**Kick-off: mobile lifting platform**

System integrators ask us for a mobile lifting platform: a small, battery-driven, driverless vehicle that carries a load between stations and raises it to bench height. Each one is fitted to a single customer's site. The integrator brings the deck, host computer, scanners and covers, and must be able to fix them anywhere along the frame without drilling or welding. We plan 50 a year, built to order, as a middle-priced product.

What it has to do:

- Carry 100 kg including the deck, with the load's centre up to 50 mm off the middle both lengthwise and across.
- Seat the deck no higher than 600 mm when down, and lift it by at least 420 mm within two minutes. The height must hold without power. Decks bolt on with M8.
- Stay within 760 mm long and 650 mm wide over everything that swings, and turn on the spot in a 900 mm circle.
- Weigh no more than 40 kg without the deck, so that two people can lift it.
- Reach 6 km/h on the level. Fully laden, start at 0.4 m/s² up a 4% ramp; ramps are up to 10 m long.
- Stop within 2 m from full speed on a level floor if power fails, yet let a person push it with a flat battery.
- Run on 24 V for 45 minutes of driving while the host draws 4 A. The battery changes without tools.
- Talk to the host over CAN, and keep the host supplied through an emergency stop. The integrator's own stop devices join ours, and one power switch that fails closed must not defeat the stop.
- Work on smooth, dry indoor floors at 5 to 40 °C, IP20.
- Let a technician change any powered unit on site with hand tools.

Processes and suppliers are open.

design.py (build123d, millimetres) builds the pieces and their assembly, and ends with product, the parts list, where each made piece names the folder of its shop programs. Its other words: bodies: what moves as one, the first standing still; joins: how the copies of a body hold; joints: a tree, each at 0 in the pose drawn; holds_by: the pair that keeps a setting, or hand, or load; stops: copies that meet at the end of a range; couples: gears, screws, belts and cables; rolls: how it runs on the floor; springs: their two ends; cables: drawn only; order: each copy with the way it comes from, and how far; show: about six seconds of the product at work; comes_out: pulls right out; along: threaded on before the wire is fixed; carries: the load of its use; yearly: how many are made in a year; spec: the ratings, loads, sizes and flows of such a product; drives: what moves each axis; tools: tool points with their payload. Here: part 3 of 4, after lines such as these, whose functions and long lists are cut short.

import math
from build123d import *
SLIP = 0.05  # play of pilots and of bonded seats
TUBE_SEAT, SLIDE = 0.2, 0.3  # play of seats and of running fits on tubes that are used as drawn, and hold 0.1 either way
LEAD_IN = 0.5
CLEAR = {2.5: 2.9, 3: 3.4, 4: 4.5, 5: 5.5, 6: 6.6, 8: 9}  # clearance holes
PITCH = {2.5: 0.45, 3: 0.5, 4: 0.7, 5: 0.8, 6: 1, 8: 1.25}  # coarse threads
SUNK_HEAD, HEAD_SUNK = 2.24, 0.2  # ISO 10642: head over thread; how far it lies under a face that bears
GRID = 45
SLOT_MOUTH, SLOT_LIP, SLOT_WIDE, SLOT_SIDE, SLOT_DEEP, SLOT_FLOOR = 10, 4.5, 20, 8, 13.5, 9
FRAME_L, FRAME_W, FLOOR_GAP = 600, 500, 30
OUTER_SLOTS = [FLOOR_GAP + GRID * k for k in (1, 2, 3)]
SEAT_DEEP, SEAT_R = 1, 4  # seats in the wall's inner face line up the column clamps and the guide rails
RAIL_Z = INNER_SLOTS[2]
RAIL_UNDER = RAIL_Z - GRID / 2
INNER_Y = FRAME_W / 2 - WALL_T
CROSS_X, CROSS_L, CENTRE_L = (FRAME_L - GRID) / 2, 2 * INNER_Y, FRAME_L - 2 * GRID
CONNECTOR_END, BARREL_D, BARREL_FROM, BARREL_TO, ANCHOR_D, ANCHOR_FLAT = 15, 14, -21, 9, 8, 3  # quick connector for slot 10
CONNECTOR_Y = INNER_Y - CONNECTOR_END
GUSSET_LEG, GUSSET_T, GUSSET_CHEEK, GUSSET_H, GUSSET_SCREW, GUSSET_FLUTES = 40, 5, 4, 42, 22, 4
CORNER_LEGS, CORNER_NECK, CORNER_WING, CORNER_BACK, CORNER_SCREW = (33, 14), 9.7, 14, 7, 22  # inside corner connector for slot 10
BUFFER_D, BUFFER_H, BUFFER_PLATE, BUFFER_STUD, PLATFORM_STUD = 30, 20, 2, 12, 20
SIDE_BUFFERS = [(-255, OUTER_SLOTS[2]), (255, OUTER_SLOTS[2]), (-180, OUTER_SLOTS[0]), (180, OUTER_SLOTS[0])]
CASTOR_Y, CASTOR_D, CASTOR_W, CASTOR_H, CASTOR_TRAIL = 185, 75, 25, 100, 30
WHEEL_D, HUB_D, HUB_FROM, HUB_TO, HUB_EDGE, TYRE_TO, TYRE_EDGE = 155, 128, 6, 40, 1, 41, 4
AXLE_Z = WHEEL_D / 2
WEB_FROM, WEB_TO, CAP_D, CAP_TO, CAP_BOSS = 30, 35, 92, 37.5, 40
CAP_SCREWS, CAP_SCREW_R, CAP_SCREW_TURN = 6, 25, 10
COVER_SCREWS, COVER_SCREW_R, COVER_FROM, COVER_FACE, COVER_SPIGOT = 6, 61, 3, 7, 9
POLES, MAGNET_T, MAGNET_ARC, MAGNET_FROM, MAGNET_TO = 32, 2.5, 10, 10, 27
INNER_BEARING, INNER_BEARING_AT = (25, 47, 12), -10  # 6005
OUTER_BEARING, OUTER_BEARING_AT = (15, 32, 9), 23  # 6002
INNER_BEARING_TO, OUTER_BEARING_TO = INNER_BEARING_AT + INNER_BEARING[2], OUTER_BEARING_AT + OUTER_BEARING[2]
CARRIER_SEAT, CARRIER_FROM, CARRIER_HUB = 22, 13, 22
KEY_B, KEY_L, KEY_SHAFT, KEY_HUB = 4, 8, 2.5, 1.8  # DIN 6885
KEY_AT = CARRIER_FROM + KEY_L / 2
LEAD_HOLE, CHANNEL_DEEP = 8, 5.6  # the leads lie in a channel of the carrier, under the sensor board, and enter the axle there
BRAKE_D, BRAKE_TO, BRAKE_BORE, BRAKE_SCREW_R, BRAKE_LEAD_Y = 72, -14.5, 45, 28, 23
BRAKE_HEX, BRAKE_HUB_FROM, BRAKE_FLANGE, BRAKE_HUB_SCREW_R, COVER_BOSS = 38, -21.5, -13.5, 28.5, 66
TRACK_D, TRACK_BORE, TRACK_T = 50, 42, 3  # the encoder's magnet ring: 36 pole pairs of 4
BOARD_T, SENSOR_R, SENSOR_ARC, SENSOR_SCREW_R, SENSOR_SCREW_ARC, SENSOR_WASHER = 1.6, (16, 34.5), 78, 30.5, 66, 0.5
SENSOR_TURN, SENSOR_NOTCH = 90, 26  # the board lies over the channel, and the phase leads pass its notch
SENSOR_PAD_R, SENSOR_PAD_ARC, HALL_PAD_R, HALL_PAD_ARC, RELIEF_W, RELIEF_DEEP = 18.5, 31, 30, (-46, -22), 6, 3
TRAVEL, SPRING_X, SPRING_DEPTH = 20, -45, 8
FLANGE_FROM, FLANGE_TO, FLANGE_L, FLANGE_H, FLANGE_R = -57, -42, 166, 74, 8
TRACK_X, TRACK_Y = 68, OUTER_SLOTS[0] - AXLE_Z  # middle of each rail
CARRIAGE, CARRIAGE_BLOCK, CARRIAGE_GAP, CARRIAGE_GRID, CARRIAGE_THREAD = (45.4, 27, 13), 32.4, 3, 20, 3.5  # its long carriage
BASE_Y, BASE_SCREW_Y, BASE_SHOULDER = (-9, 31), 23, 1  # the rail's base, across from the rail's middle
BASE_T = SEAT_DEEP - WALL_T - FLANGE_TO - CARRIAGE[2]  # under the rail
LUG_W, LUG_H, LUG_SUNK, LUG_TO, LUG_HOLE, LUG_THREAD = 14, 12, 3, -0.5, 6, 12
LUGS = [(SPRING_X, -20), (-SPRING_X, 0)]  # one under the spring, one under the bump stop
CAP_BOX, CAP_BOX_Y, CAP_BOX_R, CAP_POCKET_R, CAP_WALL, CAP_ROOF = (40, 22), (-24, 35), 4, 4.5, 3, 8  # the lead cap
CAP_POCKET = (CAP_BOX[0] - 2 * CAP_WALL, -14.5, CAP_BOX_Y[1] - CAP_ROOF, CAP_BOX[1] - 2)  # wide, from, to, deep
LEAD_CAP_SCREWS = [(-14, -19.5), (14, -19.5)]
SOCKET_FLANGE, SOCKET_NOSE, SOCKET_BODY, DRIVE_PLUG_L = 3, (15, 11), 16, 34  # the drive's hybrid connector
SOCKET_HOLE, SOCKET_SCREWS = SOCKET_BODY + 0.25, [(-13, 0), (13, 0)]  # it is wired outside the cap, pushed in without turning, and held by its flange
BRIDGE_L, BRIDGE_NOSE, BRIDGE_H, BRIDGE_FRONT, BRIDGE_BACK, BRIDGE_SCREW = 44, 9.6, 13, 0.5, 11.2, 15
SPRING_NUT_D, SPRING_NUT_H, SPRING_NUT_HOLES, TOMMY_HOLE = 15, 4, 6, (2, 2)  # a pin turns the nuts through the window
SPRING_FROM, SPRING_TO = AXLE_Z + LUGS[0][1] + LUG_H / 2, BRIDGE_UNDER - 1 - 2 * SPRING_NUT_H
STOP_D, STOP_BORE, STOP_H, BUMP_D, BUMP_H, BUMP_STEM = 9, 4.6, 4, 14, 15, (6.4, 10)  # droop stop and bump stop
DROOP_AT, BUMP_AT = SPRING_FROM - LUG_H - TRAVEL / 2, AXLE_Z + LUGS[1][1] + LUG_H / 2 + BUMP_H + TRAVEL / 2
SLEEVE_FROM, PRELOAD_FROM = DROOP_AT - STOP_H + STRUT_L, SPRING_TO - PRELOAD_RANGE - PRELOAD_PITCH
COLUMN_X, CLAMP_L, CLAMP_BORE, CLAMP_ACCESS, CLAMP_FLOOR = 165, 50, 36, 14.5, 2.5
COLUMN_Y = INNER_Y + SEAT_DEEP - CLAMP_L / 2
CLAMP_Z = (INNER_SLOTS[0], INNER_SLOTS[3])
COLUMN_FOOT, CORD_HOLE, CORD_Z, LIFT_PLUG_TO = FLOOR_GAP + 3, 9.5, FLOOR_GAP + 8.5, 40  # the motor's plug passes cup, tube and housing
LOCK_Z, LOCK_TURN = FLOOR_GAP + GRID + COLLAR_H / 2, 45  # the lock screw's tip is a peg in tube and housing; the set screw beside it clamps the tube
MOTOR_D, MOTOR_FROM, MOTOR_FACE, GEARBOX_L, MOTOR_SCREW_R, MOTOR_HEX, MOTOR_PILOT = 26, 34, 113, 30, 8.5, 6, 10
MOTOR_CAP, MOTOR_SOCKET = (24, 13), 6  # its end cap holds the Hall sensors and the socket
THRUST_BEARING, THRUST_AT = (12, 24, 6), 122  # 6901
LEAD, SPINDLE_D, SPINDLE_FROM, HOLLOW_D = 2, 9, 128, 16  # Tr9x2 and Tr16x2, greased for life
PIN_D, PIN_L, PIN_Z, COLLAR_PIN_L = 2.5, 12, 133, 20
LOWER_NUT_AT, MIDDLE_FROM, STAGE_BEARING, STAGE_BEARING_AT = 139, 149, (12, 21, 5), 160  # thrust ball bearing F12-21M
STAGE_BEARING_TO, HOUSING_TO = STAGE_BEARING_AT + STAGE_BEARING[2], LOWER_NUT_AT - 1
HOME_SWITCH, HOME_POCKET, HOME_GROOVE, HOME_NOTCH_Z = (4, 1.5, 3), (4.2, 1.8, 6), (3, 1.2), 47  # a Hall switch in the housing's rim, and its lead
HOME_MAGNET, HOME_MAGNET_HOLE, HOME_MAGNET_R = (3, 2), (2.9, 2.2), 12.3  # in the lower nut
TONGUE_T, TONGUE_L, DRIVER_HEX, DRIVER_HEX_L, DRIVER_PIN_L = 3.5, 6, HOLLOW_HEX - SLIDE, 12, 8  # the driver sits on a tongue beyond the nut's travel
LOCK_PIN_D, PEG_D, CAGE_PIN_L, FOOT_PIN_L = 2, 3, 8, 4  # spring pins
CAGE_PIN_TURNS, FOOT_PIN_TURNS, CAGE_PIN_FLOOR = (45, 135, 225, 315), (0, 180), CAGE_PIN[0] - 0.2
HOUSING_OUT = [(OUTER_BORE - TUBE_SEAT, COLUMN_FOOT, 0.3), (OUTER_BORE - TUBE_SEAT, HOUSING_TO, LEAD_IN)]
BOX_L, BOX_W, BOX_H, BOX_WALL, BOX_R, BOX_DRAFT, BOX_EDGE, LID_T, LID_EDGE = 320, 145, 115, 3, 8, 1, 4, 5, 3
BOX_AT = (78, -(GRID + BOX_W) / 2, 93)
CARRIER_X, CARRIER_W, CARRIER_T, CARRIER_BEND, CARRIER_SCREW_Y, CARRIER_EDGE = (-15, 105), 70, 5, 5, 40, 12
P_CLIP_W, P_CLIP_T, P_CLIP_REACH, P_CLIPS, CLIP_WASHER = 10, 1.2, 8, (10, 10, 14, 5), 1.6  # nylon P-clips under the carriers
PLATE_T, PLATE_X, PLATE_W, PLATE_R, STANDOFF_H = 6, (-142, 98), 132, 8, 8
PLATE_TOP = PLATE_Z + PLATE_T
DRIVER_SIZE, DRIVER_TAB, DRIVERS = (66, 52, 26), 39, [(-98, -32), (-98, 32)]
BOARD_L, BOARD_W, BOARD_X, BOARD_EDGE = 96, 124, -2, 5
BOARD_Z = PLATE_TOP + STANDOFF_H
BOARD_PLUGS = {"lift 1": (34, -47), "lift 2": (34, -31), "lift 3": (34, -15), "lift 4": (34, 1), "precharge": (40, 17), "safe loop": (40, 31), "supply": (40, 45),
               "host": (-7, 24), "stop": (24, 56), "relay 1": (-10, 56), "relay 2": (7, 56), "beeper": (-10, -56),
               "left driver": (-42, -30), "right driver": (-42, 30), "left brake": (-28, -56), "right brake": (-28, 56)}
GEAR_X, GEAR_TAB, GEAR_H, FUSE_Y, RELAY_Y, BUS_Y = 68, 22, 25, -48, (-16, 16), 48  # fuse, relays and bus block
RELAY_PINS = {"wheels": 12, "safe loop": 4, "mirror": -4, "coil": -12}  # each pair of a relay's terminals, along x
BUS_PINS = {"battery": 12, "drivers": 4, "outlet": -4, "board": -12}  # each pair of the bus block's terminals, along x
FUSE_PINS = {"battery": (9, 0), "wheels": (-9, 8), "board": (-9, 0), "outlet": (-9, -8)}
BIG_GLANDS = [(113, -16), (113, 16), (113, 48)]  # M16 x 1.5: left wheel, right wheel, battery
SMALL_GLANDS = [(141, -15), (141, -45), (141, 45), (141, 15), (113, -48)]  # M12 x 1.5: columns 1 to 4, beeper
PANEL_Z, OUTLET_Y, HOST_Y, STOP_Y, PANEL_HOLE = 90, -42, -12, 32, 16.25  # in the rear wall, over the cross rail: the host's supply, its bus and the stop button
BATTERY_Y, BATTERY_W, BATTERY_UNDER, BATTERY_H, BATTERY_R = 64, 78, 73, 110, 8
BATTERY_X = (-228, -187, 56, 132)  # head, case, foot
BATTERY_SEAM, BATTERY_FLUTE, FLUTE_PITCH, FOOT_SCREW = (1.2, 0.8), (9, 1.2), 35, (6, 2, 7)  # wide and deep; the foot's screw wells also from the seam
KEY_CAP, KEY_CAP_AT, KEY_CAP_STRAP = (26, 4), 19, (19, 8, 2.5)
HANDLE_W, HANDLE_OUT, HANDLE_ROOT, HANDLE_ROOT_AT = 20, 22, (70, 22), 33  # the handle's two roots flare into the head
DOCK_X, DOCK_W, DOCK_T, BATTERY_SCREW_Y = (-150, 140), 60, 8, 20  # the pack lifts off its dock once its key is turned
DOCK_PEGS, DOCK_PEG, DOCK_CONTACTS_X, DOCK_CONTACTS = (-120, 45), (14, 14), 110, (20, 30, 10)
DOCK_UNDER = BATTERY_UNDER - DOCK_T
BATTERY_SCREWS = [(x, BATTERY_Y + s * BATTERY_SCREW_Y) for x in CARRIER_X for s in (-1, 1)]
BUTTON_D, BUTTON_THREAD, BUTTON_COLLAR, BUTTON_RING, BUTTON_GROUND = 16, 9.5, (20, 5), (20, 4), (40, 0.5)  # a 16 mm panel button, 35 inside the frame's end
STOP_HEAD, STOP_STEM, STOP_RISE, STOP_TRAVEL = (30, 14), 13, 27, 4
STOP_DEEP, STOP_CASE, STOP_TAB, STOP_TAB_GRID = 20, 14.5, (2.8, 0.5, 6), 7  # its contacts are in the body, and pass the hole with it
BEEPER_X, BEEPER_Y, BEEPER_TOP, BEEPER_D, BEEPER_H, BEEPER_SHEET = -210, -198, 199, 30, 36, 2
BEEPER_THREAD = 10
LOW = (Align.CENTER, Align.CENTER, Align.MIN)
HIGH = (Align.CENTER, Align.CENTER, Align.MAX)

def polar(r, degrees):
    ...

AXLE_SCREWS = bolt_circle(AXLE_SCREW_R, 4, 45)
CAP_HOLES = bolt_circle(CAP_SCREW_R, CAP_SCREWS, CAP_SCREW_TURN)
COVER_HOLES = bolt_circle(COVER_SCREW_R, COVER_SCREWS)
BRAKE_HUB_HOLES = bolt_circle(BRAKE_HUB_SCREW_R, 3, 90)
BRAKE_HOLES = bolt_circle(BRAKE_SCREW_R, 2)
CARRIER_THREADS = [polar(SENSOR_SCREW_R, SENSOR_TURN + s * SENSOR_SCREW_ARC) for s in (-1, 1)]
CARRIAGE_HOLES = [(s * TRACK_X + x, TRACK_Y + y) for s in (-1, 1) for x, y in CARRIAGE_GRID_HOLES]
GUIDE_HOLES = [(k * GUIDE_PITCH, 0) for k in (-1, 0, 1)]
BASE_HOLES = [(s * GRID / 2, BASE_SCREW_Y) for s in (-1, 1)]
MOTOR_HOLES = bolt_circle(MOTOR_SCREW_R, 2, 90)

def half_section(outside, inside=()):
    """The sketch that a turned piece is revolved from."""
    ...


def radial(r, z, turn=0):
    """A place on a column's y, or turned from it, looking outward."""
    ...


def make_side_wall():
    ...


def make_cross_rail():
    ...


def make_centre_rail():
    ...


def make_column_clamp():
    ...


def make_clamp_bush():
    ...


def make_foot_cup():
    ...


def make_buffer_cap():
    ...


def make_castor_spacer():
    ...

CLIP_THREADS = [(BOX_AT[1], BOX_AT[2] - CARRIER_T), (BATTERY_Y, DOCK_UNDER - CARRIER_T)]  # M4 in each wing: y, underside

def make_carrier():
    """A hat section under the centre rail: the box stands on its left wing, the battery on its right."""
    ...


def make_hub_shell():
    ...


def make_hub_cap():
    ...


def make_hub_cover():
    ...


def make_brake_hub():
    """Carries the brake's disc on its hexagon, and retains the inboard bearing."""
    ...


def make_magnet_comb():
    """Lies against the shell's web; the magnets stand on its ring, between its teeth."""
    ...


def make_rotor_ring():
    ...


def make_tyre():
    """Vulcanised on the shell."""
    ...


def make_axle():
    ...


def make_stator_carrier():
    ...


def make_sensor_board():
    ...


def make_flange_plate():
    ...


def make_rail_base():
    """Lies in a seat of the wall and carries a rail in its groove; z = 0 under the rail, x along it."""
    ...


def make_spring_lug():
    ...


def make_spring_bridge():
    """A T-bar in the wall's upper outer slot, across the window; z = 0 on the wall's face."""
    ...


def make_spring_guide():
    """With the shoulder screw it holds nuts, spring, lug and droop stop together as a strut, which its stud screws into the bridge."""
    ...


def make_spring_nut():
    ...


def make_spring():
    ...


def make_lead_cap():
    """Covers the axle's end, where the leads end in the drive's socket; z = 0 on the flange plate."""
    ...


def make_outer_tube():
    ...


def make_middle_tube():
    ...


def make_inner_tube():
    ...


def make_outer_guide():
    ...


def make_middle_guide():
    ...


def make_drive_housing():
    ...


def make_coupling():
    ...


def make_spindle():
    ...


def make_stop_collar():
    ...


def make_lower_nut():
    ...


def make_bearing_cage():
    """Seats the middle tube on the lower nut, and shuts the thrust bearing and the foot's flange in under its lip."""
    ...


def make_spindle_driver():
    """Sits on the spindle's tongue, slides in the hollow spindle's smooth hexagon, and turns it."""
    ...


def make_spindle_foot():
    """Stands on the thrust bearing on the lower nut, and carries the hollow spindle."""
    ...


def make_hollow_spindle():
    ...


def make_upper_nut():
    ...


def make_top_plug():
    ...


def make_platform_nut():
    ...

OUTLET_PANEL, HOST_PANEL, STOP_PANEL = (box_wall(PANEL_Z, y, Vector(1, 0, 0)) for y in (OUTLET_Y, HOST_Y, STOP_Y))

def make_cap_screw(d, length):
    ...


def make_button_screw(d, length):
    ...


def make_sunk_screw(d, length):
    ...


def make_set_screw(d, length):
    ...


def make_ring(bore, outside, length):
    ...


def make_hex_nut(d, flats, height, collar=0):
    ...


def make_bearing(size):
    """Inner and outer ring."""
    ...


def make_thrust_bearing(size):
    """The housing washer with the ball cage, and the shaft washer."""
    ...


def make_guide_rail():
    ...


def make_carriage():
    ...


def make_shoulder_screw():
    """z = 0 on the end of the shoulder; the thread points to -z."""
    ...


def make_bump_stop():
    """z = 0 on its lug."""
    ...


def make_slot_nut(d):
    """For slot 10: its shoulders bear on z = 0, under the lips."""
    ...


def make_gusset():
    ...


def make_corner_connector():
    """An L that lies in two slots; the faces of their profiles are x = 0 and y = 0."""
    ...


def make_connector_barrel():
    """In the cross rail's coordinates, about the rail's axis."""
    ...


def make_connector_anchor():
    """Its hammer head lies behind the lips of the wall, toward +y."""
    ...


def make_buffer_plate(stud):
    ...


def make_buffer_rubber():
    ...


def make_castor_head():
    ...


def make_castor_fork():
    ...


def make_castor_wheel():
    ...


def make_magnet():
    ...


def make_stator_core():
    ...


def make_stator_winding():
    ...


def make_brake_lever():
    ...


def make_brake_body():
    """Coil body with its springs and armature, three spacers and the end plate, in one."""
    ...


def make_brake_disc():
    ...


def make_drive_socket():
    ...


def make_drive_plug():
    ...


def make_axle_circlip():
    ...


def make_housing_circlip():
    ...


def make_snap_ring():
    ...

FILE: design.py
def make_cable_clip(d):
    """About its screw; the cable runs along y, on the side of -x."""
    axis, r, bend, upper = -(d / 2 + P_CLIP_REACH), (d + P_CLIP_T) / 2, 1 + P_CLIP_T / 2, 1.5 * P_CLIP_T + 0.2
    fall = math.degrees(math.asin((r + P_CLIP_T / 2 - upper - bend) / (r + bend)))
    knee = axis + polar(r + bend, fall)[0]
    with BuildPart() as clip:
        with BuildSketch(Plane.XZ):
            with BuildLine():
                Line((P_CLIP_W / 2, P_CLIP_T / 2), (axis, P_CLIP_T / 2))
                CenterArc((axis, r + P_CLIP_T / 2), r, -90, -270 - fall)
                CenterArc((knee, upper + bend), bend, 180 - fall, 90 + fall)
                Line((knee, upper), (P_CLIP_W / 2, upper))
            trace(line_width=P_CLIP_T)
        extrude(amount=P_CLIP_W / 2, both=True)
        Hole(4.4 / 2)
        fillet(clip.edges().filter_by(Axis.Z).group_by(Axis.X)[-1], 0.4 * P_CLIP_W)
    return clip.part


def make_key():
    with BuildPart() as key:
        with BuildSketch():
            SlotOverall(KEY_L, KEY_B)
        extrude(amount=KEY_B)
    return key.part


def make_gland(d):
    flats, height = {12: (15, 22), 16: (19, 25)}[d]
    with BuildPart() as gland:
        revolve(half_section([(d, -8), (d, 5.5), (1.11 * flats, 5.5), (1.11 * flats, height, 2.5)], [(d - 5.5, -8), (d - 5.5, height)]), axis=Axis.Z)
        with BuildSketch():
            RegularPolygon(flats / 2, 6, major_radius=False)
            Circle(d / 2 - 1, mode=Mode.SUBTRACT)
        extrude(amount=3.5)
    return gland.part


def make_gear_motor():
    with BuildPart() as motor:
        cap, gearbox = MOTOR_FROM + MOTOR_CAP[1], MOTOR_FACE - GEARBOX_L
        revolve(half_section([(MOTOR_CAP[0], MOTOR_FROM, LEAD_IN), (MOTOR_CAP[0], cap), (MOTOR_D - 1, cap), (MOTOR_D - 1, gearbox), (MOTOR_D, gearbox), (MOTOR_D, MOTOR_FACE, LEAD_IN),
                              (MOTOR_PILOT - 0.1, MOTOR_FACE), (MOTOR_PILOT - 0.1, MOTOR_FACE + 2)]), axis=Axis.Z)
        with Locations((0, 0, MOTOR_FACE + 2)):
            Cylinder(MOTOR_HEX / 2 + SLIP, 10, align=HIGH, mode=Mode.SUBTRACT)
        with Locations(*[(x, y, MOTOR_FACE) for x, y in MOTOR_HOLES]):
            Cylinder(2.5 / 2, 6.5, align=HIGH, mode=Mode.SUBTRACT)
        with Locations(radial(MOTOR_CAP[0] / 2, CORD_Z)):
            Cylinder(MOTOR_SOCKET / 2, 7, align=HIGH, mode=Mode.SUBTRACT)
    return motor.part

def make_lift_plug():
    """Along z from the column's axis. Its nose seals and holds in the motor's socket."""
    nose, shoulder, body = MOTOR_SOCKET + 0.04, MOTOR_CAP[0] / 2, CORD_HOLE - 1
    with BuildPart() as plug:
        revolve(half_section([(nose, shoulder - 6.5, 0.4), (nose, shoulder), (body, shoulder), (body, LIFT_PLUG_TO - 6), (6, LIFT_PLUG_TO)]), axis=Axis.Z)
    return plug.part


def make_home_magnet():
    with BuildPart() as magnet:
        Cylinder(HOME_MAGNET[0] / 2, HOME_MAGNET[1], align=LOW)
    return magnet.part


def make_home_switch():
    with BuildPart() as switch:
        Box(*HOME_SWITCH, align=(Align.CENTER, Align.MIN, Align.MAX))
    return switch.part


def make_motor_shaft():
    with BuildPart() as shaft:
        with Locations((0, 0, MOTOR_FACE - 8)):
            Cylinder(MOTOR_HEX / 2, 12, align=LOW)
        with BuildSketch(Plane.XY.offset(MOTOR_FACE + 4)):
            RegularPolygon(MOTOR_HEX / 2, 6, major_radius=False)
        extrude(amount=SPINDLE_FROM - MOTOR_FACE - 5)
    return shaft.part


def battery_section(x, grow=0):
    with BuildSketch(Plane.YZ.offset(x)) as section:
        with Locations((BATTERY_Y, BATTERY_UNDER + BATTERY_H / 2)):
            RectangleRounded(BATTERY_W + 2 * grow, BATTERY_H, BATTERY_R)
    return section.sketch


def make_battery():
    head, case, foot, end = BATTERY_X
    top, middle = BATTERY_UNDER + BATTERY_H, BATTERY_UNDER + BATTERY_H / 2
    with BuildPart() as battery:
        for start, stop in ((head, case), (foot, end)):
            extrude(battery_section(start, 1), amount=stop - start)
        ends = battery.faces().sort_by(Axis.X)
        fillet(ends[0].edges() + ends[-1].edges(), 4)
        extrude(battery_section(case), amount=foot - case)
        with BuildSketch(Plane.YZ.offset(case)):  # two flutes along the case
            with Locations((BATTERY_Y, top)):
                with GridLocations(FLUTE_PITCH, 0, 2, 1):
                    Ellipse(BATTERY_FLUTE[0] / 2, BATTERY_FLUTE[1])
        extrude(amount=foot - case, mode=Mode.SUBTRACT)
        with BuildSketch(Plane.YZ.offset(case), Plane.YZ.offset(foot - BATTERY_SEAM[0])):  # seams round both ends of the case
            with Locations((BATTERY_Y, middle)):
                Rectangle(2 * BATTERY_W, 2 * BATTERY_H)
                RectangleRounded(BATTERY_W - 2 * BATTERY_SEAM[1], BATTERY_H - 2 * BATTERY_SEAM[1], BATTERY_R - BATTERY_SEAM[1], mode=Mode.SUBTRACT)
        extrude(amount=BATTERY_SEAM[0], mode=Mode.SUBTRACT)
        with Locations((foot + FOOT_SCREW[2], BATTERY_Y, top)):
            with GridLocations(0, FLUTE_PITCH, 1, 2):
                Cylinder(FOOT_SCREW[0] / 2, FOOT_SCREW[1], align=HIGH, mode=Mode.SUBTRACT)
        with Locations((head + KEY_CAP_AT, BATTERY_Y, top)):  # cap of the key switch, on its strap
            Cylinder(KEY_CAP[0] / 2, KEY_CAP[1], align=LOW)
            chamfer(battery.faces().sort_by(Axis.Z)[-1].edges(), 1)
            Box(*KEY_CAP_STRAP, rotation=(0, 0, -45), align=(Align.MIN, Align.CENTER, Align.MIN))
        with BuildSketch(Plane.XZ.offset(-BATTERY_Y)):  # carrying handle
            with Locations((head + 8, middle)):
                RectangleRounded(2 * HANDLE_OUT + 16, BATTERY_H - 8, 22)
                RectangleRounded(2 * HANDLE_OUT + 2, BATTERY_H - 24, 15, mode=Mode.SUBTRACT)
        extrude(amount=HANDLE_W / 2, both=True)
        for side in (-1, 1):
            with BuildSketch(Plane((head, BATTERY_Y, middle + side * HANDLE_ROOT_AT), x_dir=(0, 1, 0), z_dir=(1, 0, 0))):
                SlotOverall(*HANDLE_ROOT)
            with BuildSketch(Plane((head - HANDLE_OUT + 3, BATTERY_Y, middle + side * (HANDLE_ROOT_AT - 4)), x_dir=(0, 1, 0), z_dir=(1, 0, 0))):
                SlotOverall(HANDLE_W + 8, HANDLE_ROOT[1] / 2)
            loft()
        add(dock_studs(0.3), mode=Mode.SUBTRACT)
    return battery.part


def dock_studs(play):
    """Two pegs with the latch, and the contact block."""
    d, height = DOCK_PEG
    with BuildPart() as studs:
        with Locations(*[(x, BATTERY_Y, BATTERY_UNDER) for x in DOCK_PEGS]):
            Cylinder(d / 2 + play, height + play, align=LOW)
        with Locations((DOCK_CONTACTS_X, BATTERY_Y, BATTERY_UNDER)):
            Box(DOCK_CONTACTS[0] + 2 * play, DOCK_CONTACTS[1] + 2 * play, DOCK_CONTACTS[2] + play, align=LOW)
    return studs.part


def make_battery_dock():
    with BuildPart() as dock:
        with BuildSketch(Plane.XY.offset(DOCK_UNDER)):
            with Locations((DOCK_X[0], BATTERY_Y)):
                RectangleRounded(DOCK_X[1] - DOCK_X[0], DOCK_W, BATTERY_R, align=(Align.MIN, Align.CENTER))
        extrude(amount=DOCK_T)
        add(dock_studs(0))
        chamfer(dock.edges().group_by(Axis.Z)[-1], 4)
        with Locations(*BATTERY_SCREWS):
            Hole(5 / 2)
    return dock.part


def make_beeper():
    with BuildPart() as beeper:
        revolve(half_section([(BEEPER_D + 4, -BEEPER_H, 2), (BEEPER_D + 4, -8), (BEEPER_D, -5), (BEEPER_D, 0, 1)]), axis=Axis.Z)
        Cylinder(4 / 2, BEEPER_THREAD, align=HIGH, mode=Mode.SUBTRACT)
        with Locations((0, 0, -BEEPER_H)):  # the horn
            Cylinder(6, 6, align=LOW, mode=Mode.SUBTRACT)
    return beeper.part


def make_wheel_driver():
    length, width, height = DRIVER_SIZE
    with BuildPart() as driver:
        Box(2 * DRIVER_TAB + 10, width, 3, align=LOW)
        Box(length, width, height - 8, align=LOW)
        with GridLocations(length - 12, 0, 2, 1):  # plug-in terminals
            Box(10, width - 8, height, align=LOW)
        with GridLocations(2 * DRIVER_TAB, 0, 2, 1):
            Hole(CLEAR[4] / 2)
    return driver.part


def make_switchgear(length, width, terminals):
    """A relay, fuse holder or bus block: a body with terminals on top and one foot for a screw."""
    with BuildPart() as gear:
        Box(length, width, GEAR_H - 6, align=LOW)
        with Locations(*terminals):
            Box(6.3, 3, GEAR_H, align=LOW)
        with Locations((GEAR_TAB - 3, 0)):
            Box(18, 14, 3, align=LOW)
        with Locations((GEAR_TAB, 0)):
            Hole(CLEAR[4] / 2)
    return gear.part


def make_standoff(d, flats):
    with BuildPart() as standoff:
        with BuildSketch():
            RegularPolygon(flats / 2, 6, major_radius=False, rotation=30)
        extrude(amount=STANDOFF_H)
        Cylinder(d / 2, 6, align=HIGH)
        with Locations((0, 0, STANDOFF_H)):
            Cylinder(d / 2, 6, align=HIGH, mode=Mode.SUBTRACT)
    return standoff.part


def make_stop_body():
    """z = 0 under its collar."""
    collar, height = BUTTON_COLLAR
    with BuildPart() as body:
        Cylinder(collar / 2, height, align=LOW)
        fillet(body.edges().group_by(Axis.Z)[-1], 1.2)
        Cylinder(BUTTON_D / 2, BUTTON_THREAD, align=HIGH)
        Cylinder(STOP_CASE / 2, STOP_DEEP, align=HIGH)
        with Locations((0, 0, -STOP_DEEP)), GridLocations(STOP_TAB_GRID, STOP_TAB_GRID, 2, 2):
            Box(*STOP_TAB, align=HIGH)
        with Locations((0, 0, height)):  # the head's stem slides here
            Cylinder((STOP_STEM + SLIDE) / 2, STOP_TRAVEL + 1, align=HIGH, mode=Mode.SUBTRACT)
    return body.part


def make_stop_head():
    d, height = STOP_HEAD
    with BuildPart() as head:
        with Locations((0, 0, STOP_RISE)):
            Cylinder(d / 2, height, align=HIGH)
        fillet(head.edges().group_by(Axis.Z)[-1], height / 2)
        fillet(head.edges().group_by(Axis.Z)[0], 1.5)
        with Locations((0, 0, BUTTON_COLLAR[1] - 1)):
            Cylinder(STOP_STEM / 2, STOP_RISE - height, align=LOW)
    return head.part


def make_stop_ring():
    d, height = BUTTON_RING
    with BuildPart() as ring:
        Cylinder(d / 2, height, align=LOW)
        with PolarLocations(d / 2, 12):
            Hole(1)
        Hole(BUTTON_D / 2)
    return ring.part


def make_panel_socket(contacts):
    """M12, with its contacts at these places."""
    with BuildPart() as socket:
        revolve(half_section([(16, -15), (16, 0), (20, 0), (20, 4, 0.4)]), axis=Axis.Z)
        with BuildSketch(Plane.XY.offset(4)):
            Circle(12 / 2)
            Circle(8.4 / 2, mode=Mode.SUBTRACT)
            with Locations(*contacts):
                Circle(0.45)
        extrude(amount=-9, mode=Mode.SUBTRACT)
    return socket.part


# ======== Places

X, Y, Z = Vector(1, 0, 0), Vector(0, 1, 0), Vector(0, 0, 1)
FLIP = Rot(180, 0, 0)
SIDES = [Rot(0, 0, 0), Rot(0, 0, 180)]  # left, right; for the cross rails front, rear
HUBS = [side * Location((0, -FRAME_W / 2, AXLE_Z), (90, 0, 0)) for side in SIDES]
STRUTS = [side * Pos(SPRING_X, SPRING_DEPTH - FRAME_W / 2, 0) for side in SIDES]
COLUMNS = [side * Pos(x, -COLUMN_Y, 0) for side in SIDES for x in (-COLUMN_X, COLUMN_X)]  # front left, rear left, rear right, front right
CASTORS = [(x, y) for x in (-CROSS_X, CROSS_X) for y in (-CASTOR_Y, CASTOR_Y)]
BOX = Pos(*BOX_AT)


def face(origin, normal, along=X):
    """A place on a face: z along its normal, x along its slot."""
    return Plane(origin, x_dir=along, z_dir=normal).location


def on_each(places, points, z=0, turn=Rot(0, 0, 0)):
    return [place * Pos(x, y, z) * turn for place in places for x, y in points]


CONNECTORS = [side * Pos(-CROSS_X, y, RAIL_Z) for side in SIDES for y in (-CONNECTOR_Y, CONNECTOR_Y)]
GUSSETS = [side * Location((-CENTRE_L / 2, -GRID / 2, RAIL_Z), (0, 0, -90)) for side in SIDES]
GUSSET_SEATS = [place * seat for place in GUSSETS for seat in (face((GUSSET_SCREW, 0, 0), Y, X), face((0, GUSSET_SCREW, 0), X, Y))]
CLAMP_SEATS = [place * face((0, SEAT_DEEP - CLAMP_L / 2, z), Y, X * (1 if k % 2 == 0 else -1)) for k, place in enumerate(COLUMNS) for z in CLAMP_Z]
BUFFER_SEATS = [side * face((x, -FRAME_W / 2, z), -Y, X * (1 if x < 0 else -1)) for side in SIDES for x, z in SIDE_BUFFERS]
BRIDGE_SEATS = [side * face((SPRING_X, -FRAME_W / 2, OUTER_SLOTS[2]), -Y) for side in SIDES]
DRIVE_SOCKETS = [hub * face((0, CAP_BOX_Y[1], FLANGE_FROM - CAP_BOX[1] / 2), Y) for hub in HUBS]
GUIDES = [hub * face((s * TRACK_X, TRACK_Y, FLANGE_TO + CARRIAGE[2]), -Z, Y * s) for hub in HUBS for s in (-1, 1)]
BASE_SEATS = [place * face((x, y, SEAT_DEEP - BASE_T), Z, Y) for place in GUIDES for x, y in BASE_HOLES]
CORNERS = [face((place.position.X - GRID / 2, math.copysign(INNER_Y, place.position.Y), CLAMP_Z[1]), Z * math.copysign(1, place.position.Y), -X) for place in COLUMNS[1:]]
CASTOR_SEATS = [face((x, y, RAIL_UNDER), -Z, Y) for x, y in CASTORS]
CARRIER_SEATS = [face((x, 0, RAIL_UNDER), -Z) for x in CARRIER_X]
CLIP_SEATS = [face((x, *CLIP_THREADS[wing]), -Z, along) for x, wing, along in ((CARRIER_X[0], 0, Y), (CARRIER_X[1], 0, Y), (CARRIER_X[1], 1, -X), (CARRIER_X[0], 1, -Y))]
CLIP_TOP = 2 * P_CLIP_T + 0.2
BEEPER_SEAT = face((BEEPER_X, -INNER_Y, CLAMP_Z[1]), Y)
BEEPER = Pos(BEEPER_X, BEEPER_Y, BEEPER_TOP)
UNDER_LIPS = Pos(0, 0, -SLOT_LIP)
OUTLET, HOST_SOCKET, STOP_GROUND = (BOX * panel.location for panel in (OUTLET_PANEL, HOST_PANEL, STOP_PANEL))
STOP_BUTTON, BEHIND_PANEL, PANEL_OUT = STOP_GROUND * Pos(0, 0, BUTTON_GROUND[1]), Pos(0, 0, -BOX_WALL) * FLIP, HOST_PANEL.z_dir
HOME_POCKET_Y = HOUSING_OUT[0][0] / 2 - HOME_POCKET[1]
SENSOR_FACE = CARRIER_FROM - SENSOR_WASHER - BOARD_T
BUFFER_TOP = Pos(0, 0, BUFFER_H) * FLIP


# ======== Lists for the product

SIDE_NAMES, LIFTS = ("left", "right"), (1, 2, 3, 4)
ALU, EXTRUDED, STEEL, BRASS, ACETAL = "aluminium 6061-T6", "aluminium 6063-T6", "free-cutting steel 11SMnPb30", "brass C360", "acetal (POM)"
SATIN, BLACK, BOX_GREY = "aluminium", "black plastic", "#d9dad6 plastic"


def made(folder, material, finish, **more):
    return {"folder": folder, "material": material, "finish": finish, **more}


def unit(name, material, finish, grams, *threads, **more):
    return {"bought": name, "material": material, "finish": finish, "grams": grams, **({"threads": list(threads)} if threads else {}), **more}


def thread(male, d, start, end, at=(0, 0), pitch=None):
    return {"male": male, "d": d, "pitch": pitch or PITCH[d], "from": [*at, start], "to": [*at, end]}


def xyz(vector):
    return [round(value, 3) for value in Vector(vector)]


def point(place, *at):
    return xyz((place * Pos(*at)).position)


def heading(place, *way):
    return xyz(Vector(point(place, *way)) - place.position)


def nth(k, *names):
    return [f"{name}-{k}" for name in names]


def set_of(k, count, name):
    """The copies of a piece that belong to unit k."""
    return [f"{name}-{count * (k - 1) + n + 1}" for n in range(count)]


def put(copies, way, travel):
    return {"put": copies, "from": xyz(way), "travel": travel}


def group(name, first, *steps):
    return {"group": name, "steps": [{"put": first}, *steps]}


def cross_rail_steps(k):
    out, left = Vector(heading(SIDES[k - 1], -1, 0, 0)), Vector(heading(SIDES[k - 1], 0, -1, 0))
    anchors, castor_nuts = set_of(k, 2, "Connector anchor"), set_of(k, 2, "Castor nut")
    return group(f"cross rail {k}", nth(k, "Cross rail"), put(set_of(k, 2, "Gusset nut")[:1], left, CROSS_L / 2), put(castor_nuts[:1], -Y, 60), put(castor_nuts[1:], Y, 60),
                 put(set_of(k, 2, "Connector barrel"), out, 35), put(anchors[:1], left, 30), put(anchors[1:], -left, 30))


def wall_steps(k):
    """What goes into the slots of one wall. Cup and bush are pressed into their clamps on the bench, over the screw."""
    out, along = Vector(heading(SIDES[k - 1], 0, -1, 0)), Vector(heading(SIDES[k - 1], 1, 0, 0))
    base_nuts, nuts, clamps, screws, buffer_nuts = (set_of(k, 4, name) for name in ("Base nut", "Clamp nut", "Column clamp", "Clamp screw", "Buffer nut"))
    buffers = [[f"Side buffer {part}-{4 * (k - 1) + n}" for part in ("foot", "rubber", "head")] for n in LIFTS]
    liners = [f"{name}-{column}" for column in (2 * k - 1, 2 * k) for name in ("Foot cup", "Clamp bush")]
    corners = set_of(1, 3, "Corner connector")
    return [put(base_nuts[:2], -along, 130), put(base_nuts[2:], along, 130), put([corners[k - 1]], X, 200), put(nuts[:2], -along, 160), put(nuts[2:], along, 160),
            *([put(corners[2:], -X, 130)] if k == 2 else []),
            *[step for clamp, screw, liner in zip(clamps, screws, liners)
              for step in (group(clamp.lower(), [clamp], put([screw], -out, 65), put([liner], Z, 55)), put([f"@{clamp.lower()}"], -out, 20))],
            put(set_of(1, 3, "Corner screw")[k - 1:2 * k - 1], -out, 20), put(nth(k, "Spring bridge"), -along, 285),
            put(buffer_nuts[::2], -along, 70), put(buffer_nuts[1::2], along, 70), *[put(buffer, out, 20) for buffer in buffers], put(set_of(k, 4, "Buffer cap"), out, 20)]


def drive_steps(k):
    """The drive rises into the wall with its rails and its strut on. The strut's screw is driven home from below, and the bridge is locked last."""
    out, side, lugs = Vector(heading(HUBS[k - 1], 0, 0, 1)), SIDE_NAMES[k - 1], set_of(k, 2, "Spring lug")
    guides = [step for n in (2 * k - 1, 2 * k) for step in (
        group(f"guide {n}", nth(n, "Rail base"), put(nth(n, "Guide rail", "Guide carriage"), -out, 10), put(set_of(n, 3, "Rail screw"), out, 15)),
        put([f"@guide {n}"], out, 10), put(set_of(n, 4, "Carriage screw"), -out, 25))]
    return [group(f"{side} drive", nth(k, "Axle"),
                  group(f"{side} cover", nth(k, "Hub cover"), put(nth(k, "Inboard bearing inner", "Inboard bearing outer"), -out, 15), put(nth(k, "Brake hub"), -out, 10),
                        put(set_of(k, 3, "Brake hub screw"), -out, 15), put(nth(k, "Encoder ring"), out, 5)),
                  put([f"@{side} cover"], out, 60), put(nth(k, "Axle circlip"), out, 35), put(nth(k, "Key"), -Z, 10),
                  group(f"{side} stator", nth(k, "Stator carrier"), put(nth(k, "Stator core", "Stator winding"), -out, 20), put(set_of(k, 2, "Sensor washer"), -out, 10),
                        put(nth(k, "Sensor board"), -out, 10), put(set_of(k, 2, "Sensor screw"), -out, 15)),
                  put([f"@{side} stator"], out, 30),
                  group(f"{side} cap", nth(k, "Hub cap"), put(nth(k, "Outboard bearing inner", "Outboard bearing outer"), -out, 15)),
                  group(f"{side} rotor", nth(k, "Hub shell"), put(nth(k, "Tyre"), out, 40), put(nth(k, "Rotor ring"), -out, 25), put(nth(k, "Magnet comb"), -out, 30),
                        put(set_of(k, POLES, "Magnet"), -out, 25), put([f"@{side} cap"], out, 20), put(set_of(k, CAP_SCREWS, "Cap screw"), out, 15)),
                  put([f"@{side} rotor"], out, 30), put(set_of(k, COVER_SCREWS, "Cover screw"), -out, 15),
                  group(f"{side} strut", nth(k, "Strut screw"), put(nth(k, "Droop stop"), Z, 55), put(lugs[:1], Z, 40), put(nth(k, "Spring"), Z, 25),
                        group(f"{side} spring guide", nth(k, "Spring guide"), *[put([nut], Z, 25) for nut in set_of(k, 2, "Spring nut")]), put([f"@{side} spring guide"], Z, 80)),
                  group(f"{side} flange", nth(k, "Flange plate"), put(nth(k, "Brake body", "Brake disc", "Brake lever"), out, 10), put(set_of(k, 2, "Brake screw"), -out, 30), *guides,
                        group(f"{side} bump stop", lugs[1:], put(nth(k, "Bump stop"), Z, 15)), put([f"@{side} bump stop"], out, 10),
                        put([f"@{side} strut"], out, 10), put(set_of(k, 2, "Lug screw"), -out, 25)),
                  put([f"@{side} flange"], -out, 55), put(set_of(k, 4, "Axle screw"), -out, 20),
                  put(nth(k, "Lead cap"), -out, 10), put(set_of(k, 2, "Lead cap screw"), -out, 35), put(nth(k, "Drive socket"), Z, 12), put(set_of(k, 2, "Socket screw"), Z, 15)),
            put([f"@{side} drive"], -Z, 145), put(set_of(k, 4, "Base screw"), -out, 45), put(set_of(k, 2, "Bridge screw"), out, 20), put(nth(k, "Drive plug"), Z, 15)]


def column_steps(k):
    """Plug and guides go into the loose tubes, so that no press fit is made through a thread or a bearing."""
    place = COLUMNS[k - 1]
    inward = Vector(heading(place, 0, 1, 0))

    def pins(name, turns):
        return [put([pin], heading(place * radial(0, 0, turn), 0, 0, 1), 12) for pin, turn in zip(set_of(k, len(turns), name), turns)]

    return [group(f"column {k}", nth(k, "Drive housing"), put(nth(k, "Lift motor", "Lift motor shaft"), -Z, 100), put(set_of(k, 2, "Motor screw"), Z, 35), put(nth(k, "Home switch"), inward, 5),
                  group(f"spindle {k}", nth(k, "Coupling"), put(nth(k, "Thrust bearing inner", "Thrust bearing outer"), -Z, 12), put(nth(k, "Coupling ring"), -Z, 5),
                        put(nth(k, "Spindle"), Z, 15), put(nth(k, "Spindle pin"), X, 15)),
                  put([f"@spindle {k}"], Z, 25), put(nth(k, "Housing circlip"), Z, 295),
                  group(f"nut {k}", nth(k, "Lower nut"), put(nth(k, "Home magnet"), -Z, 5), put(nth(k, "Stage bearing lower", "Stage bearing upper"), Z, 15), put(nth(k, "Spindle foot"), Z, 20),
                        put(nth(k, "Bearing cage"), Z, 35)),
                  put([f"@nut {k}"], Z, 285), put(nth(k, "Spindle driver"), Z, 10), put(nth(k, "Driver pin"), X, 12),
                  group(f"inner tube {k}", nth(k, "Inner tube"), put(nth(k, "Top plug"), Z, 20)),
                  group(f"top stage {k}", nth(k, "Hollow spindle"), put(nth(k, "Upper nut"), Z, 285), put(nth(k, "Stop collar"), Z, 15), put(nth(k, "Collar pin"), inward, 25),
                        put([f"@inner tube {k}"], Z, 280)),
                  put([f"@top stage {k}"], Z, 265), *pins("Foot pin", FOOT_PIN_TURNS),
                  group(f"middle tube {k}", nth(k, "Middle tube"), put(nth(k, "Middle guide"), Z, 15)), put([f"@middle tube {k}"], Z, 360), *pins("Cage pin", CAGE_PIN_TURNS),
                  group(f"outer tube {k}", nth(k, "Outer tube"), put(nth(k, "Outer guide"), Z, 15)), put([f"@outer tube {k}"], Z, 480),
                  put(nth(k, "Top buffer foot", "Top buffer rubber", "Top buffer head"), Z, 15), put(nth(k, "Platform nut"), Z, 25)),
            put([f"@column {k}"], Z, 190), put(nth(k, "Column lock screw"), heading(place * radial(0, 0, LOCK_TURN), 0, 0, 1), 15),
            put(nth(k, "Column set screw"), heading(place * radial(0, 0, -LOCK_TURN), 0, 0, 1), 15), put(nth(k, "Lift plug"), inward, 25)]


def cable(d, finish, *stations):
    """Stations are (body, place, point, direction), the last two in the place's coordinates."""
    return {"d": d, "finish": finish, "through": [[body, point(place, *at), heading(place, *way)] for body, place, at, way in stations]}


def run(body, place, *pairs):
    return [(body, place, at, way) for at, way in pairs]


UP, DOWN, FORE, AFT, LEFT, RIGHT = (0, 0, 1), (0, 0, -1), (-1, 0, 0), (1, 0, 0), (0, -1, 0), (0, 1, 0)
WORLD = Location()
GLAND_MOUTH = -25
DRIVER_TOP, GEAR_TOP, BOARD_TOP = PLATE_TOP + DRIVER_SIZE[2], PLATE_TOP + GEAR_H, BOARD_Z + BOARD_T
DRIVER_TERMINAL = DRIVER_SIZE[0] / 2 - 6


def board_plug(name):
    x, y = BOARD_PLUGS[name]
    return (BOARD_X + x, y, BOARD_TOP)


def board_terminal(name, side):
    """At the mouth of one pole of a screw terminal."""
    x, y = BOARD_PLUGS[name]
    return (BOARD_X + x + 6, y + 2.5 * side, BOARD_TOP + 3)


def driver_terminal(k, end, y):
    return (DRIVERS[k - 1][0] + end * DRIVER_TERMINAL, DRIVERS[k - 1][1] + y, DRIVER_TOP)


def gear_terminal(y, dx, dy):
    return (GEAR_X + dx, y + dy, GEAR_TOP)


def arch(start, end, height):
    """Inside the box: up from one place, across at this height, and down to another."""
    span = Vector(end[0] - start[0], end[1] - start[1])
    way, bend = span.normalized(), min(span.length / 2, height - max(start[2], end[2]))
    ends = [(start[0] + way.X * bend, start[1] + way.Y * bend, height), (end[0] - way.X * bend, end[1] - way.Y * bend, height)]
    if span.length < 2 * bend + 1:
        ends = ends[:1]
    rise, fall = ([((*at[:2], height - bend), up)] if height - bend > at[2] + 1 else [] for at, up in ((start, UP), (end, DOWN)))
    return run("frame", BOX, (start, UP), *rise, *[(at, xyz(way)) for at in ends], *fall, (end, DOWN))


def through_gland(gland, end, height):
    return run("frame", BOX, ((*gland, GLAND_MOUTH), UP)) + arch((*gland, PLATE_TOP), end, height)


def in_clip(k, way, across=0, down=0):
    """A station in one of the clips; a bundle's cables lie off its middle."""
    d = P_CLIPS[k - 1]
    return (point(CLIP_SEATS[k - 1], across - d / 2 - P_CLIP_REACH, 0, down + d / 2 + P_CLIP_T), way)


def wheel_cables(k):
    """Leads from the winding and the sensor board along the carrier's channel and through the axle, and from the brake, to the socket; from its plug one cable to the box."""
    body, hub, socket_z, roof = f"{SIDE_NAMES[k - 1]} flange", HUBS[k - 1], FLANGE_FROM - CAP_BOX[1] / 2, CAP_POCKET[2]
    floor, under_board, hall_turn = CARRIER_FROM + CHANNEL_DEEP - 1.2, CARRIER_FROM + 1.3, SENSOR_TURN - sum(HALL_PAD_ARC) / 2
    phases = [cable(2.2, finish, *run(body, hub, ((x, 36.5, 9.5), LEFT), ((x, 23, floor), LEFT), ((x, 4, floor), LEFT), ((x, -2.8, floor - 6.8), DOWN), ((x, -2.8, socket_z + 5.2), DOWN),
                                      ((x, 4, socket_z - 1.6), RIGHT), ((x, roof, socket_z - 1.6), RIGHT)))
              for x, finish in ((-2.3, "red plastic"), (0, BLACK), (2.3, "yellow plastic"))]
    halls = cable(1.6, "grey plastic", *run(body, hub, *[((*polar(r, hall_turn), z), (*polar(-1, hall_turn), 0)) for r, z in ((37, 9.5), (HALL_PAD_R, SENSOR_FACE - 0.9))]))
    sensors = cable(3, "grey plastic", *run(body, hub, ((0, SENSOR_PAD_R, under_board), LEFT), ((0, 9, under_board), LEFT), ((0, 0, under_board - 9), DOWN), ((0, 0, socket_z + 10.5), DOWN),
                                            ((0, 9, socket_z + 1.5), RIGHT), ((0, roof, socket_z + 1.5), RIGHT)))
    brake = cable(2, "white plastic", *run(body, hub, ((0, BRAKE_LEAD_Y, FLANGE_TO), DOWN), ((0, BRAKE_LEAD_Y, FLANGE_FROM), DOWN), ((0, roof, socket_z + 4.5), (0, 1, -0.6))))
    s = (-1, 1)[k - 1]
    loop = run("frame", WORLD, ((35, s * 182, 177), AFT), ((85, s * 180, 172), (1, 0, -0.2)), ((122, s * 177, 135), DOWN), ((122, s * 177, 68), DOWN))
    under = [[((160, -141, 35), (1, 0.95, 0))], [((119, 148, 40), LEFT), in_clip(3, LEFT, 2.3), ((167, -56, 38), (1, -0.95, 0))]][k - 1]
    main = cable(9, "black rubber", *run(body, hub, ((0, CAP_BOX_Y[1] + SOCKET_FLANGE + DRIVE_PLUG_L, socket_z), RIGHT)), *loop, *run("frame", WORLD, *under),
                 *through_gland(BIG_GLANDS[k - 1], driver_terminal(k, -1, 0), 102))
    return [*phases, halls, sensors, brake, main]


def column_cables(k):
    """The home switch's lead down the housing's groove to the motor's end cap, and the cable from the motor's plug to the box."""
    under = {1: [((-150, -148, CORD_Z), AFT), in_clip(1, AFT, 2.4), in_clip(2, AFT, 0, -2.7), ((198, -99, 49), (1, -0.3, 0))],
             2: [((180, -149, CORD_Z), AFT), ((203, -145, 48), (1, 0.3, 0.4))],
             3: [((145, 122, 44), (-0.8, -1, 0.15)), in_clip(3, LEFT, -4.6), ((150, 22, 56), (1, -0.7, 0)), ((195, -8, 56), (1, -0.7, -0.1)), ((216, -34, 51), (0.2, -1, 0))],
             4: [((-150, 148, CORD_Z), AFT), in_clip(4, AFT), ((35, 30, 54), LEFT), ((45, -60, 72), (0.2, -1, 0.15)), in_clip(2, AFT, 2.3, 1.4), ((150, -93, 63), (1, 0.15, -0.5)), ((198, -91, 49), (1, 0.3, 0))]}[k]
    place, groove = COLUMNS[k - 1], HOUSING_OUT[0][0] / 2 - HOME_GROOVE[1] / 2
    return [cable(1, "grey plastic", *run("frame", place, ((0, groove, HOUSING_TO - HOME_SWITCH[2]), DOWN), ((0, groove, HOME_NOTCH_Z + 2), DOWN), ((0, MOTOR_CAP[0] / 2, HOME_NOTCH_Z - 2), LEFT))),
            cable(4.5, "black rubber", *run("frame", place, ((0, LIFT_PLUG_TO, CORD_Z), RIGHT)), *run("frame", WORLD, *under),
                  *through_gland(SMALL_GLANDS[k - 1], board_plug(f"lift {k}"), (69, 76, 69, 77)[k - 1]))]


def box_wire(d, finish, start, end, height):
    return cable(d, finish, *arch(start, end, height))


def relay_pin(k, pair, side):
    return gear_terminal(RELAY_Y[k - 1], RELAY_PINS[pair], 9 * side)


def bus_pin(pair, pole):
    return gear_terminal(BUS_Y, BUS_PINS[pair], -8 * pole)


def fuse_pin(name):
    return gear_terminal(FUSE_Y, *FUSE_PINS[name])


def from_panel(y, deep, end, z=PANEL_Z):
    """From the back of a part in the box's rear wall, forward and down to a terminal."""
    start = (BOX_L / 2 - deep, y, z)
    return run("frame", BOX, (start, FORE), ((end[0] + 25, end[1], z), FORE), ((*end[:2], z - 25), DOWN), (end, DOWN))


if __name__ == "__main__":
    side_wall, cross_rail, gusset, clamp, carrier = make_side_wall(), make_cross_rail(), make_gusset(), make_column_clamp(), make_carrier()
    barrel, anchor, connector_screw = make_connector_barrel(), make_connector_anchor(), make_set_screw(8, 16)
    nut_m8, nut_m6, button_m8, gusset_screw = make_slot_nut(8), make_slot_nut(6), make_button_screw(8, 14), make_cap_screw(6, 16)
    buffer_plate, buffer_rubber, stud_plate, buffer_cap = make_buffer_plate(BUFFER_STUD), make_buffer_rubber(), make_buffer_plate(PLATFORM_STUD), make_buffer_cap()
    spacer, castor_head, castor_fork, castor_wheel = make_castor_spacer(), make_castor_head(), make_castor_fork(), make_castor_wheel()
    shell, hub_cap, cover, rotor_ring, tyre, magnet = make_hub_shell(), make_hub_cap(), make_hub_cover(), make_rotor_ring(), make_tyre(), make_magnet()
    axle, stator_carrier, core, winding, sensor_board, key = make_axle(), make_stator_carrier(), make_stator_core(), make_stator_winding(), make_sensor_board(), make_key()
    flange, rail_base, guide_rail, carriage, lead_cap = make_flange_plate(), make_rail_base(), make_guide_rail(), make_carriage(), make_lead_cap()
    lug, bridge, spring, spring_guide, strut_screw = make_spring_lug(), make_spring_bridge(), make_spring(), make_spring_guide(), make_shoulder_screw()
    spring_nut, bump_stop, brake_lever, socket_screw = make_spring_nut(), make_bump_stop(), make_brake_lever(), make_cap_screw(3, 10)
    brake_body, brake_disc, brake_hub, comb, track = make_brake_body(), make_brake_disc(), make_brake_hub(), make_magnet_comb(), make_ring(TRACK_BORE, TRACK_D, TRACK_T)
    inner_bearing, outer_bearing, thrust_bearing = map(make_bearing, (INNER_BEARING, OUTER_BEARING, THRUST_BEARING))
    stage_bearing, drive_socket, drive_plug, corner = make_thrust_bearing(STAGE_BEARING), make_drive_socket(), make_drive_plug(), make_corner_connector()
    axle_clip, housing_clip = make_axle_circlip(), make_housing_circlip()
    sunk_m3x8, sunk_m3x10, sunk_m4x10, sunk_m4x12 = (make_sunk_screw(*size) for size in ((3, 8), (3, 10), (4, 10), (4, 12)))
    button_m3, button_m4, carrier_screw = (make_button_screw(*size) for size in ((3, 8), (4, 10), (8, 16)))
    cap_m4x8, cap_m4x12, cap_m4x30, cap_m5x10, cap_m5x16, cap_m5x25 = (make_cap_screw(*size) for size in ((4, 8), (4, 12), (4, 30), (5, 10), (5, 16), (5, 25)))
    lug_screw, motor_screw, carriage_screw, board_screw = (make_cap_screw(*size) for size in ((6, 22), (2.5, 8), (3, 18), (3, 6)))
    slot_screw, column_screw, bearing_cage = make_set_screw(6, 12), make_set_screw(5, 8), make_bearing_cage()

    stop_ring, clip_washer, sensor_washer = make_ring(STOP_BORE, STOP_D, STOP_H), make_ring(4.3, 12, CLIP_WASHER), make_ring(3.2, 7, SENSOR_WASHER)
    clamp_bush, foot_cup, outer_tube, middle_tube, inner_tube = make_clamp_bush(), make_foot_cup(), make_outer_tube(), make_middle_tube(), make_inner_tube()
    outer_guide, middle_guide, housing, coupling, spindle = make_outer_guide(), make_middle_guide(), make_drive_housing(), make_coupling(), make_spindle()
    lower_nut, spindle_driver, hollow_spindle, upper_nut, plug = make_lower_nut(), make_spindle_driver(), make_hollow_spindle(), make_upper_nut(), make_top_plug()
    platform_nut, gear_motor, motor_shaft, pin = make_platform_nut(), make_gear_motor(), make_motor_shaft(), make_ring(PIN_D - 1, PIN_D, PIN_L)
    driver_pin, foot_pin, cage_pin = (make_ring(0.6 * d, d, length) for d, length in ((LOCK_PIN_D, DRIVER_PIN_L), (PEG_D, FOOT_PIN_L), (PEG_D, CAGE_PIN_L)))
    stop_collar, collar_pin, spindle_foot, snap_ring = make_stop_collar(), make_ring(PIN_D - 1, PIN_D, COLLAR_PIN_L), make_spindle_foot(), make_snap_ring()
    home_switch, home_magnet, lift_plug, large_clip = make_home_switch(), make_home_magnet(), make_lift_plug(), make_cable_clip(P_CLIPS[0])
    big_gland, small_gland, big_locknut, small_locknut = make_gland(16), make_gland(12), make_hex_nut(16, 22, 5), make_hex_nut(12, 17, 5)
    wheel_driver, standoff, plate_foot, panel_nut = make_wheel_driver(), make_standoff(3, 5.5), make_standoff(4, 7), make_hex_nut(16, 19, 3)
    relay = make_switchgear(34, 30, [(x, y) for x in RELAY_PINS.values() for y in (-9, 9)])

    assembly = Compound(children=[
        *[side * Pos(0, -FRAME_W / 2, 0) * side_wall for side in SIDES],  # Side wall
        *[side * Pos(-CROSS_X, 0, RAIL_Z) * cross_rail for side in SIDES],  # Cross rail
        Pos(0, 0, RAIL_Z) * make_centre_rail(),  # Centre rail-1
        *[place * barrel for place in CONNECTORS],  # Connector barrel
        *[place * Rot(180 * (k % 2 == 0), 0, 0) * anchor for k, place in enumerate(CONNECTORS)],  # Connector anchor
        *[place * face((-ANCHOR_FLAT - 16, 0, 0), -X, Y) * connector_screw for place in CONNECTORS],  # Connector screw
        *[place * gusset for place in GUSSETS],  # Gusset
        *[seat * UNDER_LIPS * nut_m6 for seat in GUSSET_SEATS],  # Gusset nut
        *[seat * Pos(0, 0, GUSSET_T) * gusset_screw for seat in GUSSET_SEATS],  # Gusset screw
        *[place * Pos(0, 0, z) * clamp for place in COLUMNS for z in CLAMP_Z],  # Column clamp
        *[seat * UNDER_LIPS * nut_m8 for seat in CLAMP_SEATS],  # Clamp nut
        *[seat * Pos(0, 0, CLAMP_FLOOR - SEAT_DEEP) * button_m8 for seat in CLAMP_SEATS],  # Clamp screw
        *[place * clamp_bush for place in COLUMNS],  # Clamp bush
        *[place * foot_cup for place in COLUMNS],  # Foot cup
        *[place * corner for place in CORNERS],  # Corner connector
        *[place * face((CORNER_SCREW, 12 - SLOT_DEEP, 0), Y) * slot_screw for place in CORNERS],  # Corner screw
        *[seat * UNDER_LIPS * nut_m8 for seat in BUFFER_SEATS],  # Buffer nut
        *[seat * buffer_plate for seat in BUFFER_SEATS],  # Side buffer foot
        *[seat * buffer_rubber for seat in BUFFER_SEATS],  # Side buffer rubber
        *[seat * BUFFER_TOP * buffer_plate for seat in BUFFER_SEATS],  # Side buffer head
        *[seat * Pos(0, 0, BUFFER_H) * buffer_cap for seat in BUFFER_SEATS],  # Buffer cap
        *[seat * UNDER_LIPS * nut_m8 for seat in CASTOR_SEATS],  # Castor nut
        *[Pos(x, y, CASTOR_H) * spacer for x, y in CASTORS],  # Castor spacer
        *[Pos(x, y, CASTOR_H) * castor_head for x, y in CASTORS],  # Castor head
        *[Pos(x, y, CASTOR_H) * castor_fork for x, y in CASTORS],  # Castor fork
        *[Pos(x, y, CASTOR_H) * castor_wheel for x, y in CASTORS],  # Castor wheel

        *[hub * shell for hub in HUBS],  # Hub shell
        *[hub * tyre for hub in HUBS],  # Tyre
        *[hub * rotor_ring for hub in HUBS],  # Rotor ring
        *[hub * comb for hub in HUBS],  # Magnet comb
        *[hub * Rot(0, 0, 360 * k / POLES) * magnet for hub in HUBS for k in range(POLES)],  # Magnet
        *[hub * hub_cap for hub in HUBS],  # Hub cap
        *[place * sunk_m3x8 for place in on_each(HUBS, CAP_HOLES, CAP_TO)],  # Cap screw
        *[hub * cover for hub in HUBS],  # Hub cover
        *[place * sunk_m3x10 for place in on_each(HUBS, COVER_HOLES, COVER_FROM, FLIP)],  # Cover screw
        *[hub * Pos(0, 0, HUB_FROM) * track for hub in HUBS],  # Encoder ring
        *[hub * brake_hub for hub in HUBS],  # Brake hub
        *[place * sunk_m4x10 for place in on_each(HUBS, BRAKE_HUB_HOLES, BRAKE_FLANGE, FLIP)],  # Brake hub screw
        *[hub * brake_disc for hub in HUBS],  # Brake disc
        *[hub * Pos(0, 0, INNER_BEARING_AT) * inner_bearing[0] for hub in HUBS],  # Inboard bearing inner
        *[hub * Pos(0, 0, INNER_BEARING_AT) * inner_bearing[1] for hub in HUBS],  # Inboard bearing outer
        *[hub * Pos(0, 0, OUTER_BEARING_AT) * outer_bearing[0] for hub in HUBS],  # Outboard bearing inner
        *[hub * Pos(0, 0, OUTER_BEARING_AT) * outer_bearing[1] for hub in HUBS],  # Outboard bearing outer
        *[hub * axle for hub in HUBS],  # Axle
        *[hub * Pos(0, 0, INNER_BEARING_TO) * axle_clip for hub in HUBS],  # Axle circlip
        *[hub * face((0, KEY_SHAFT - CARRIER_SEAT / 2, KEY_AT), -Y, Z) * key for hub in HUBS],  # Key
        *[hub * stator_carrier for hub in HUBS],  # Stator carrier
        *[hub * core for hub in HUBS],  # Stator core
        *[hub * winding for hub in HUBS],  # Stator winding
        *[place * sensor_washer for place in on_each(HUBS, CARRIER_THREADS, CARRIER_FROM, FLIP)],  # Sensor washer
        *[hub * Rot(0, 0, SENSOR_TURN) * Pos(0, 0, SENSOR_FACE + BOARD_T) * FLIP * sensor_board for hub in HUBS],  # Sensor board
        *[place * button_m3 for place in on_each(HUBS, CARRIER_THREADS, SENSOR_FACE, FLIP)],  # Sensor screw
        *[hub * brake_body for hub in HUBS],  # Brake body
        *[hub * brake_lever for hub in HUBS],  # Brake lever
        *[place * cap_m5x25 for place in on_each(HUBS, BRAKE_HOLES, FLANGE_FROM, FLIP)],  # Brake screw
        *[hub * flange for hub in HUBS],  # Flange plate
        *[place * cap_m5x16 for place in on_each(HUBS, AXLE_SCREWS, FLANGE_FROM, FLIP)],  # Axle screw
        *[hub * Pos(0, 0, FLANGE_FROM) * lead_cap for hub in HUBS],  # Lead cap
        *[place * cap_m4x30 for place in on_each(HUBS, LEAD_CAP_SCREWS, FLANGE_FROM - CAP_BOX[1], FLIP)],  # Lead cap screw
        *[place * drive_socket for place in DRIVE_SOCKETS],  # Drive socket
        *[place * socket_screw for place in on_each(DRIVE_SOCKETS, SOCKET_SCREWS, SOCKET_FLANGE)],  # Socket screw
        *[place * drive_plug for place in DRIVE_SOCKETS],  # Drive plug
        *[place * rail_base for place in GUIDES],  # Rail base
        *[seat * UNDER_LIPS * nut_m6 for seat in BASE_SEATS],  # Base nut
        *[seat * Pos(0, 0, BASE_T + BASE_SHOULDER - SEAT_DEEP) * gusset_screw for seat in BASE_SEATS],  # Base screw
        *[place * guide_rail for place in GUIDES],  # Guide rail
        *[place * sunk_m4x12 for place in on_each(GUIDES, GUIDE_HOLES, HEAD_SUNK / 2 - BASE_T, FLIP)],  # Rail screw
        *[place * carriage for place in GUIDES],  # Guide carriage
        *[place * carriage_screw for place in on_each(HUBS, CARRIAGE_HOLES, FLANGE_FROM, FLIP)],  # Carriage screw
        *[place * lug for place in on_each(HUBS, LUGS)],  # Spring lug
        *[place * lug_screw for place in on_each(HUBS, LUGS, FLANGE_FROM, FLIP)],  # Lug screw
        *[seat * bridge for seat in BRIDGE_SEATS],  # Spring bridge
        *[place * slot_screw for place in on_each(BRIDGE_SEATS, [(-BRIDGE_SCREW, 0), (BRIDGE_SCREW, 0)], 12 - SLOT_DEEP)],  # Bridge screw
        *[place * spring_guide for place in STRUTS],  # Spring guide
        *[place * Pos(0, 0, SPRING_TO + n * SPRING_NUT_H) * spring_nut for place in STRUTS for n in (0, 1)],  # Spring nut
        *[place * Pos(0, 0, SLEEVE_FROM) * FLIP * strut_screw for place in STRUTS],  # Strut screw
        *[place * Pos(0, 0, SPRING_FROM) * spring for place in STRUTS],  # Spring
        *[hub * Pos(*LUGS[1]) * face((0, LUG_H / 2, -SPRING_DEPTH), Y) * bump_stop for hub in HUBS],  # Bump stop
        *[place * Pos(0, 0, DROOP_AT - STOP_H) * stop_ring for place in STRUTS],  # Droop stop

        *[place * outer_tube for place in COLUMNS],  # Outer tube
        *[place * outer_guide for place in COLUMNS],  # Outer guide
        *[place * housing for place in COLUMNS],  # Drive housing
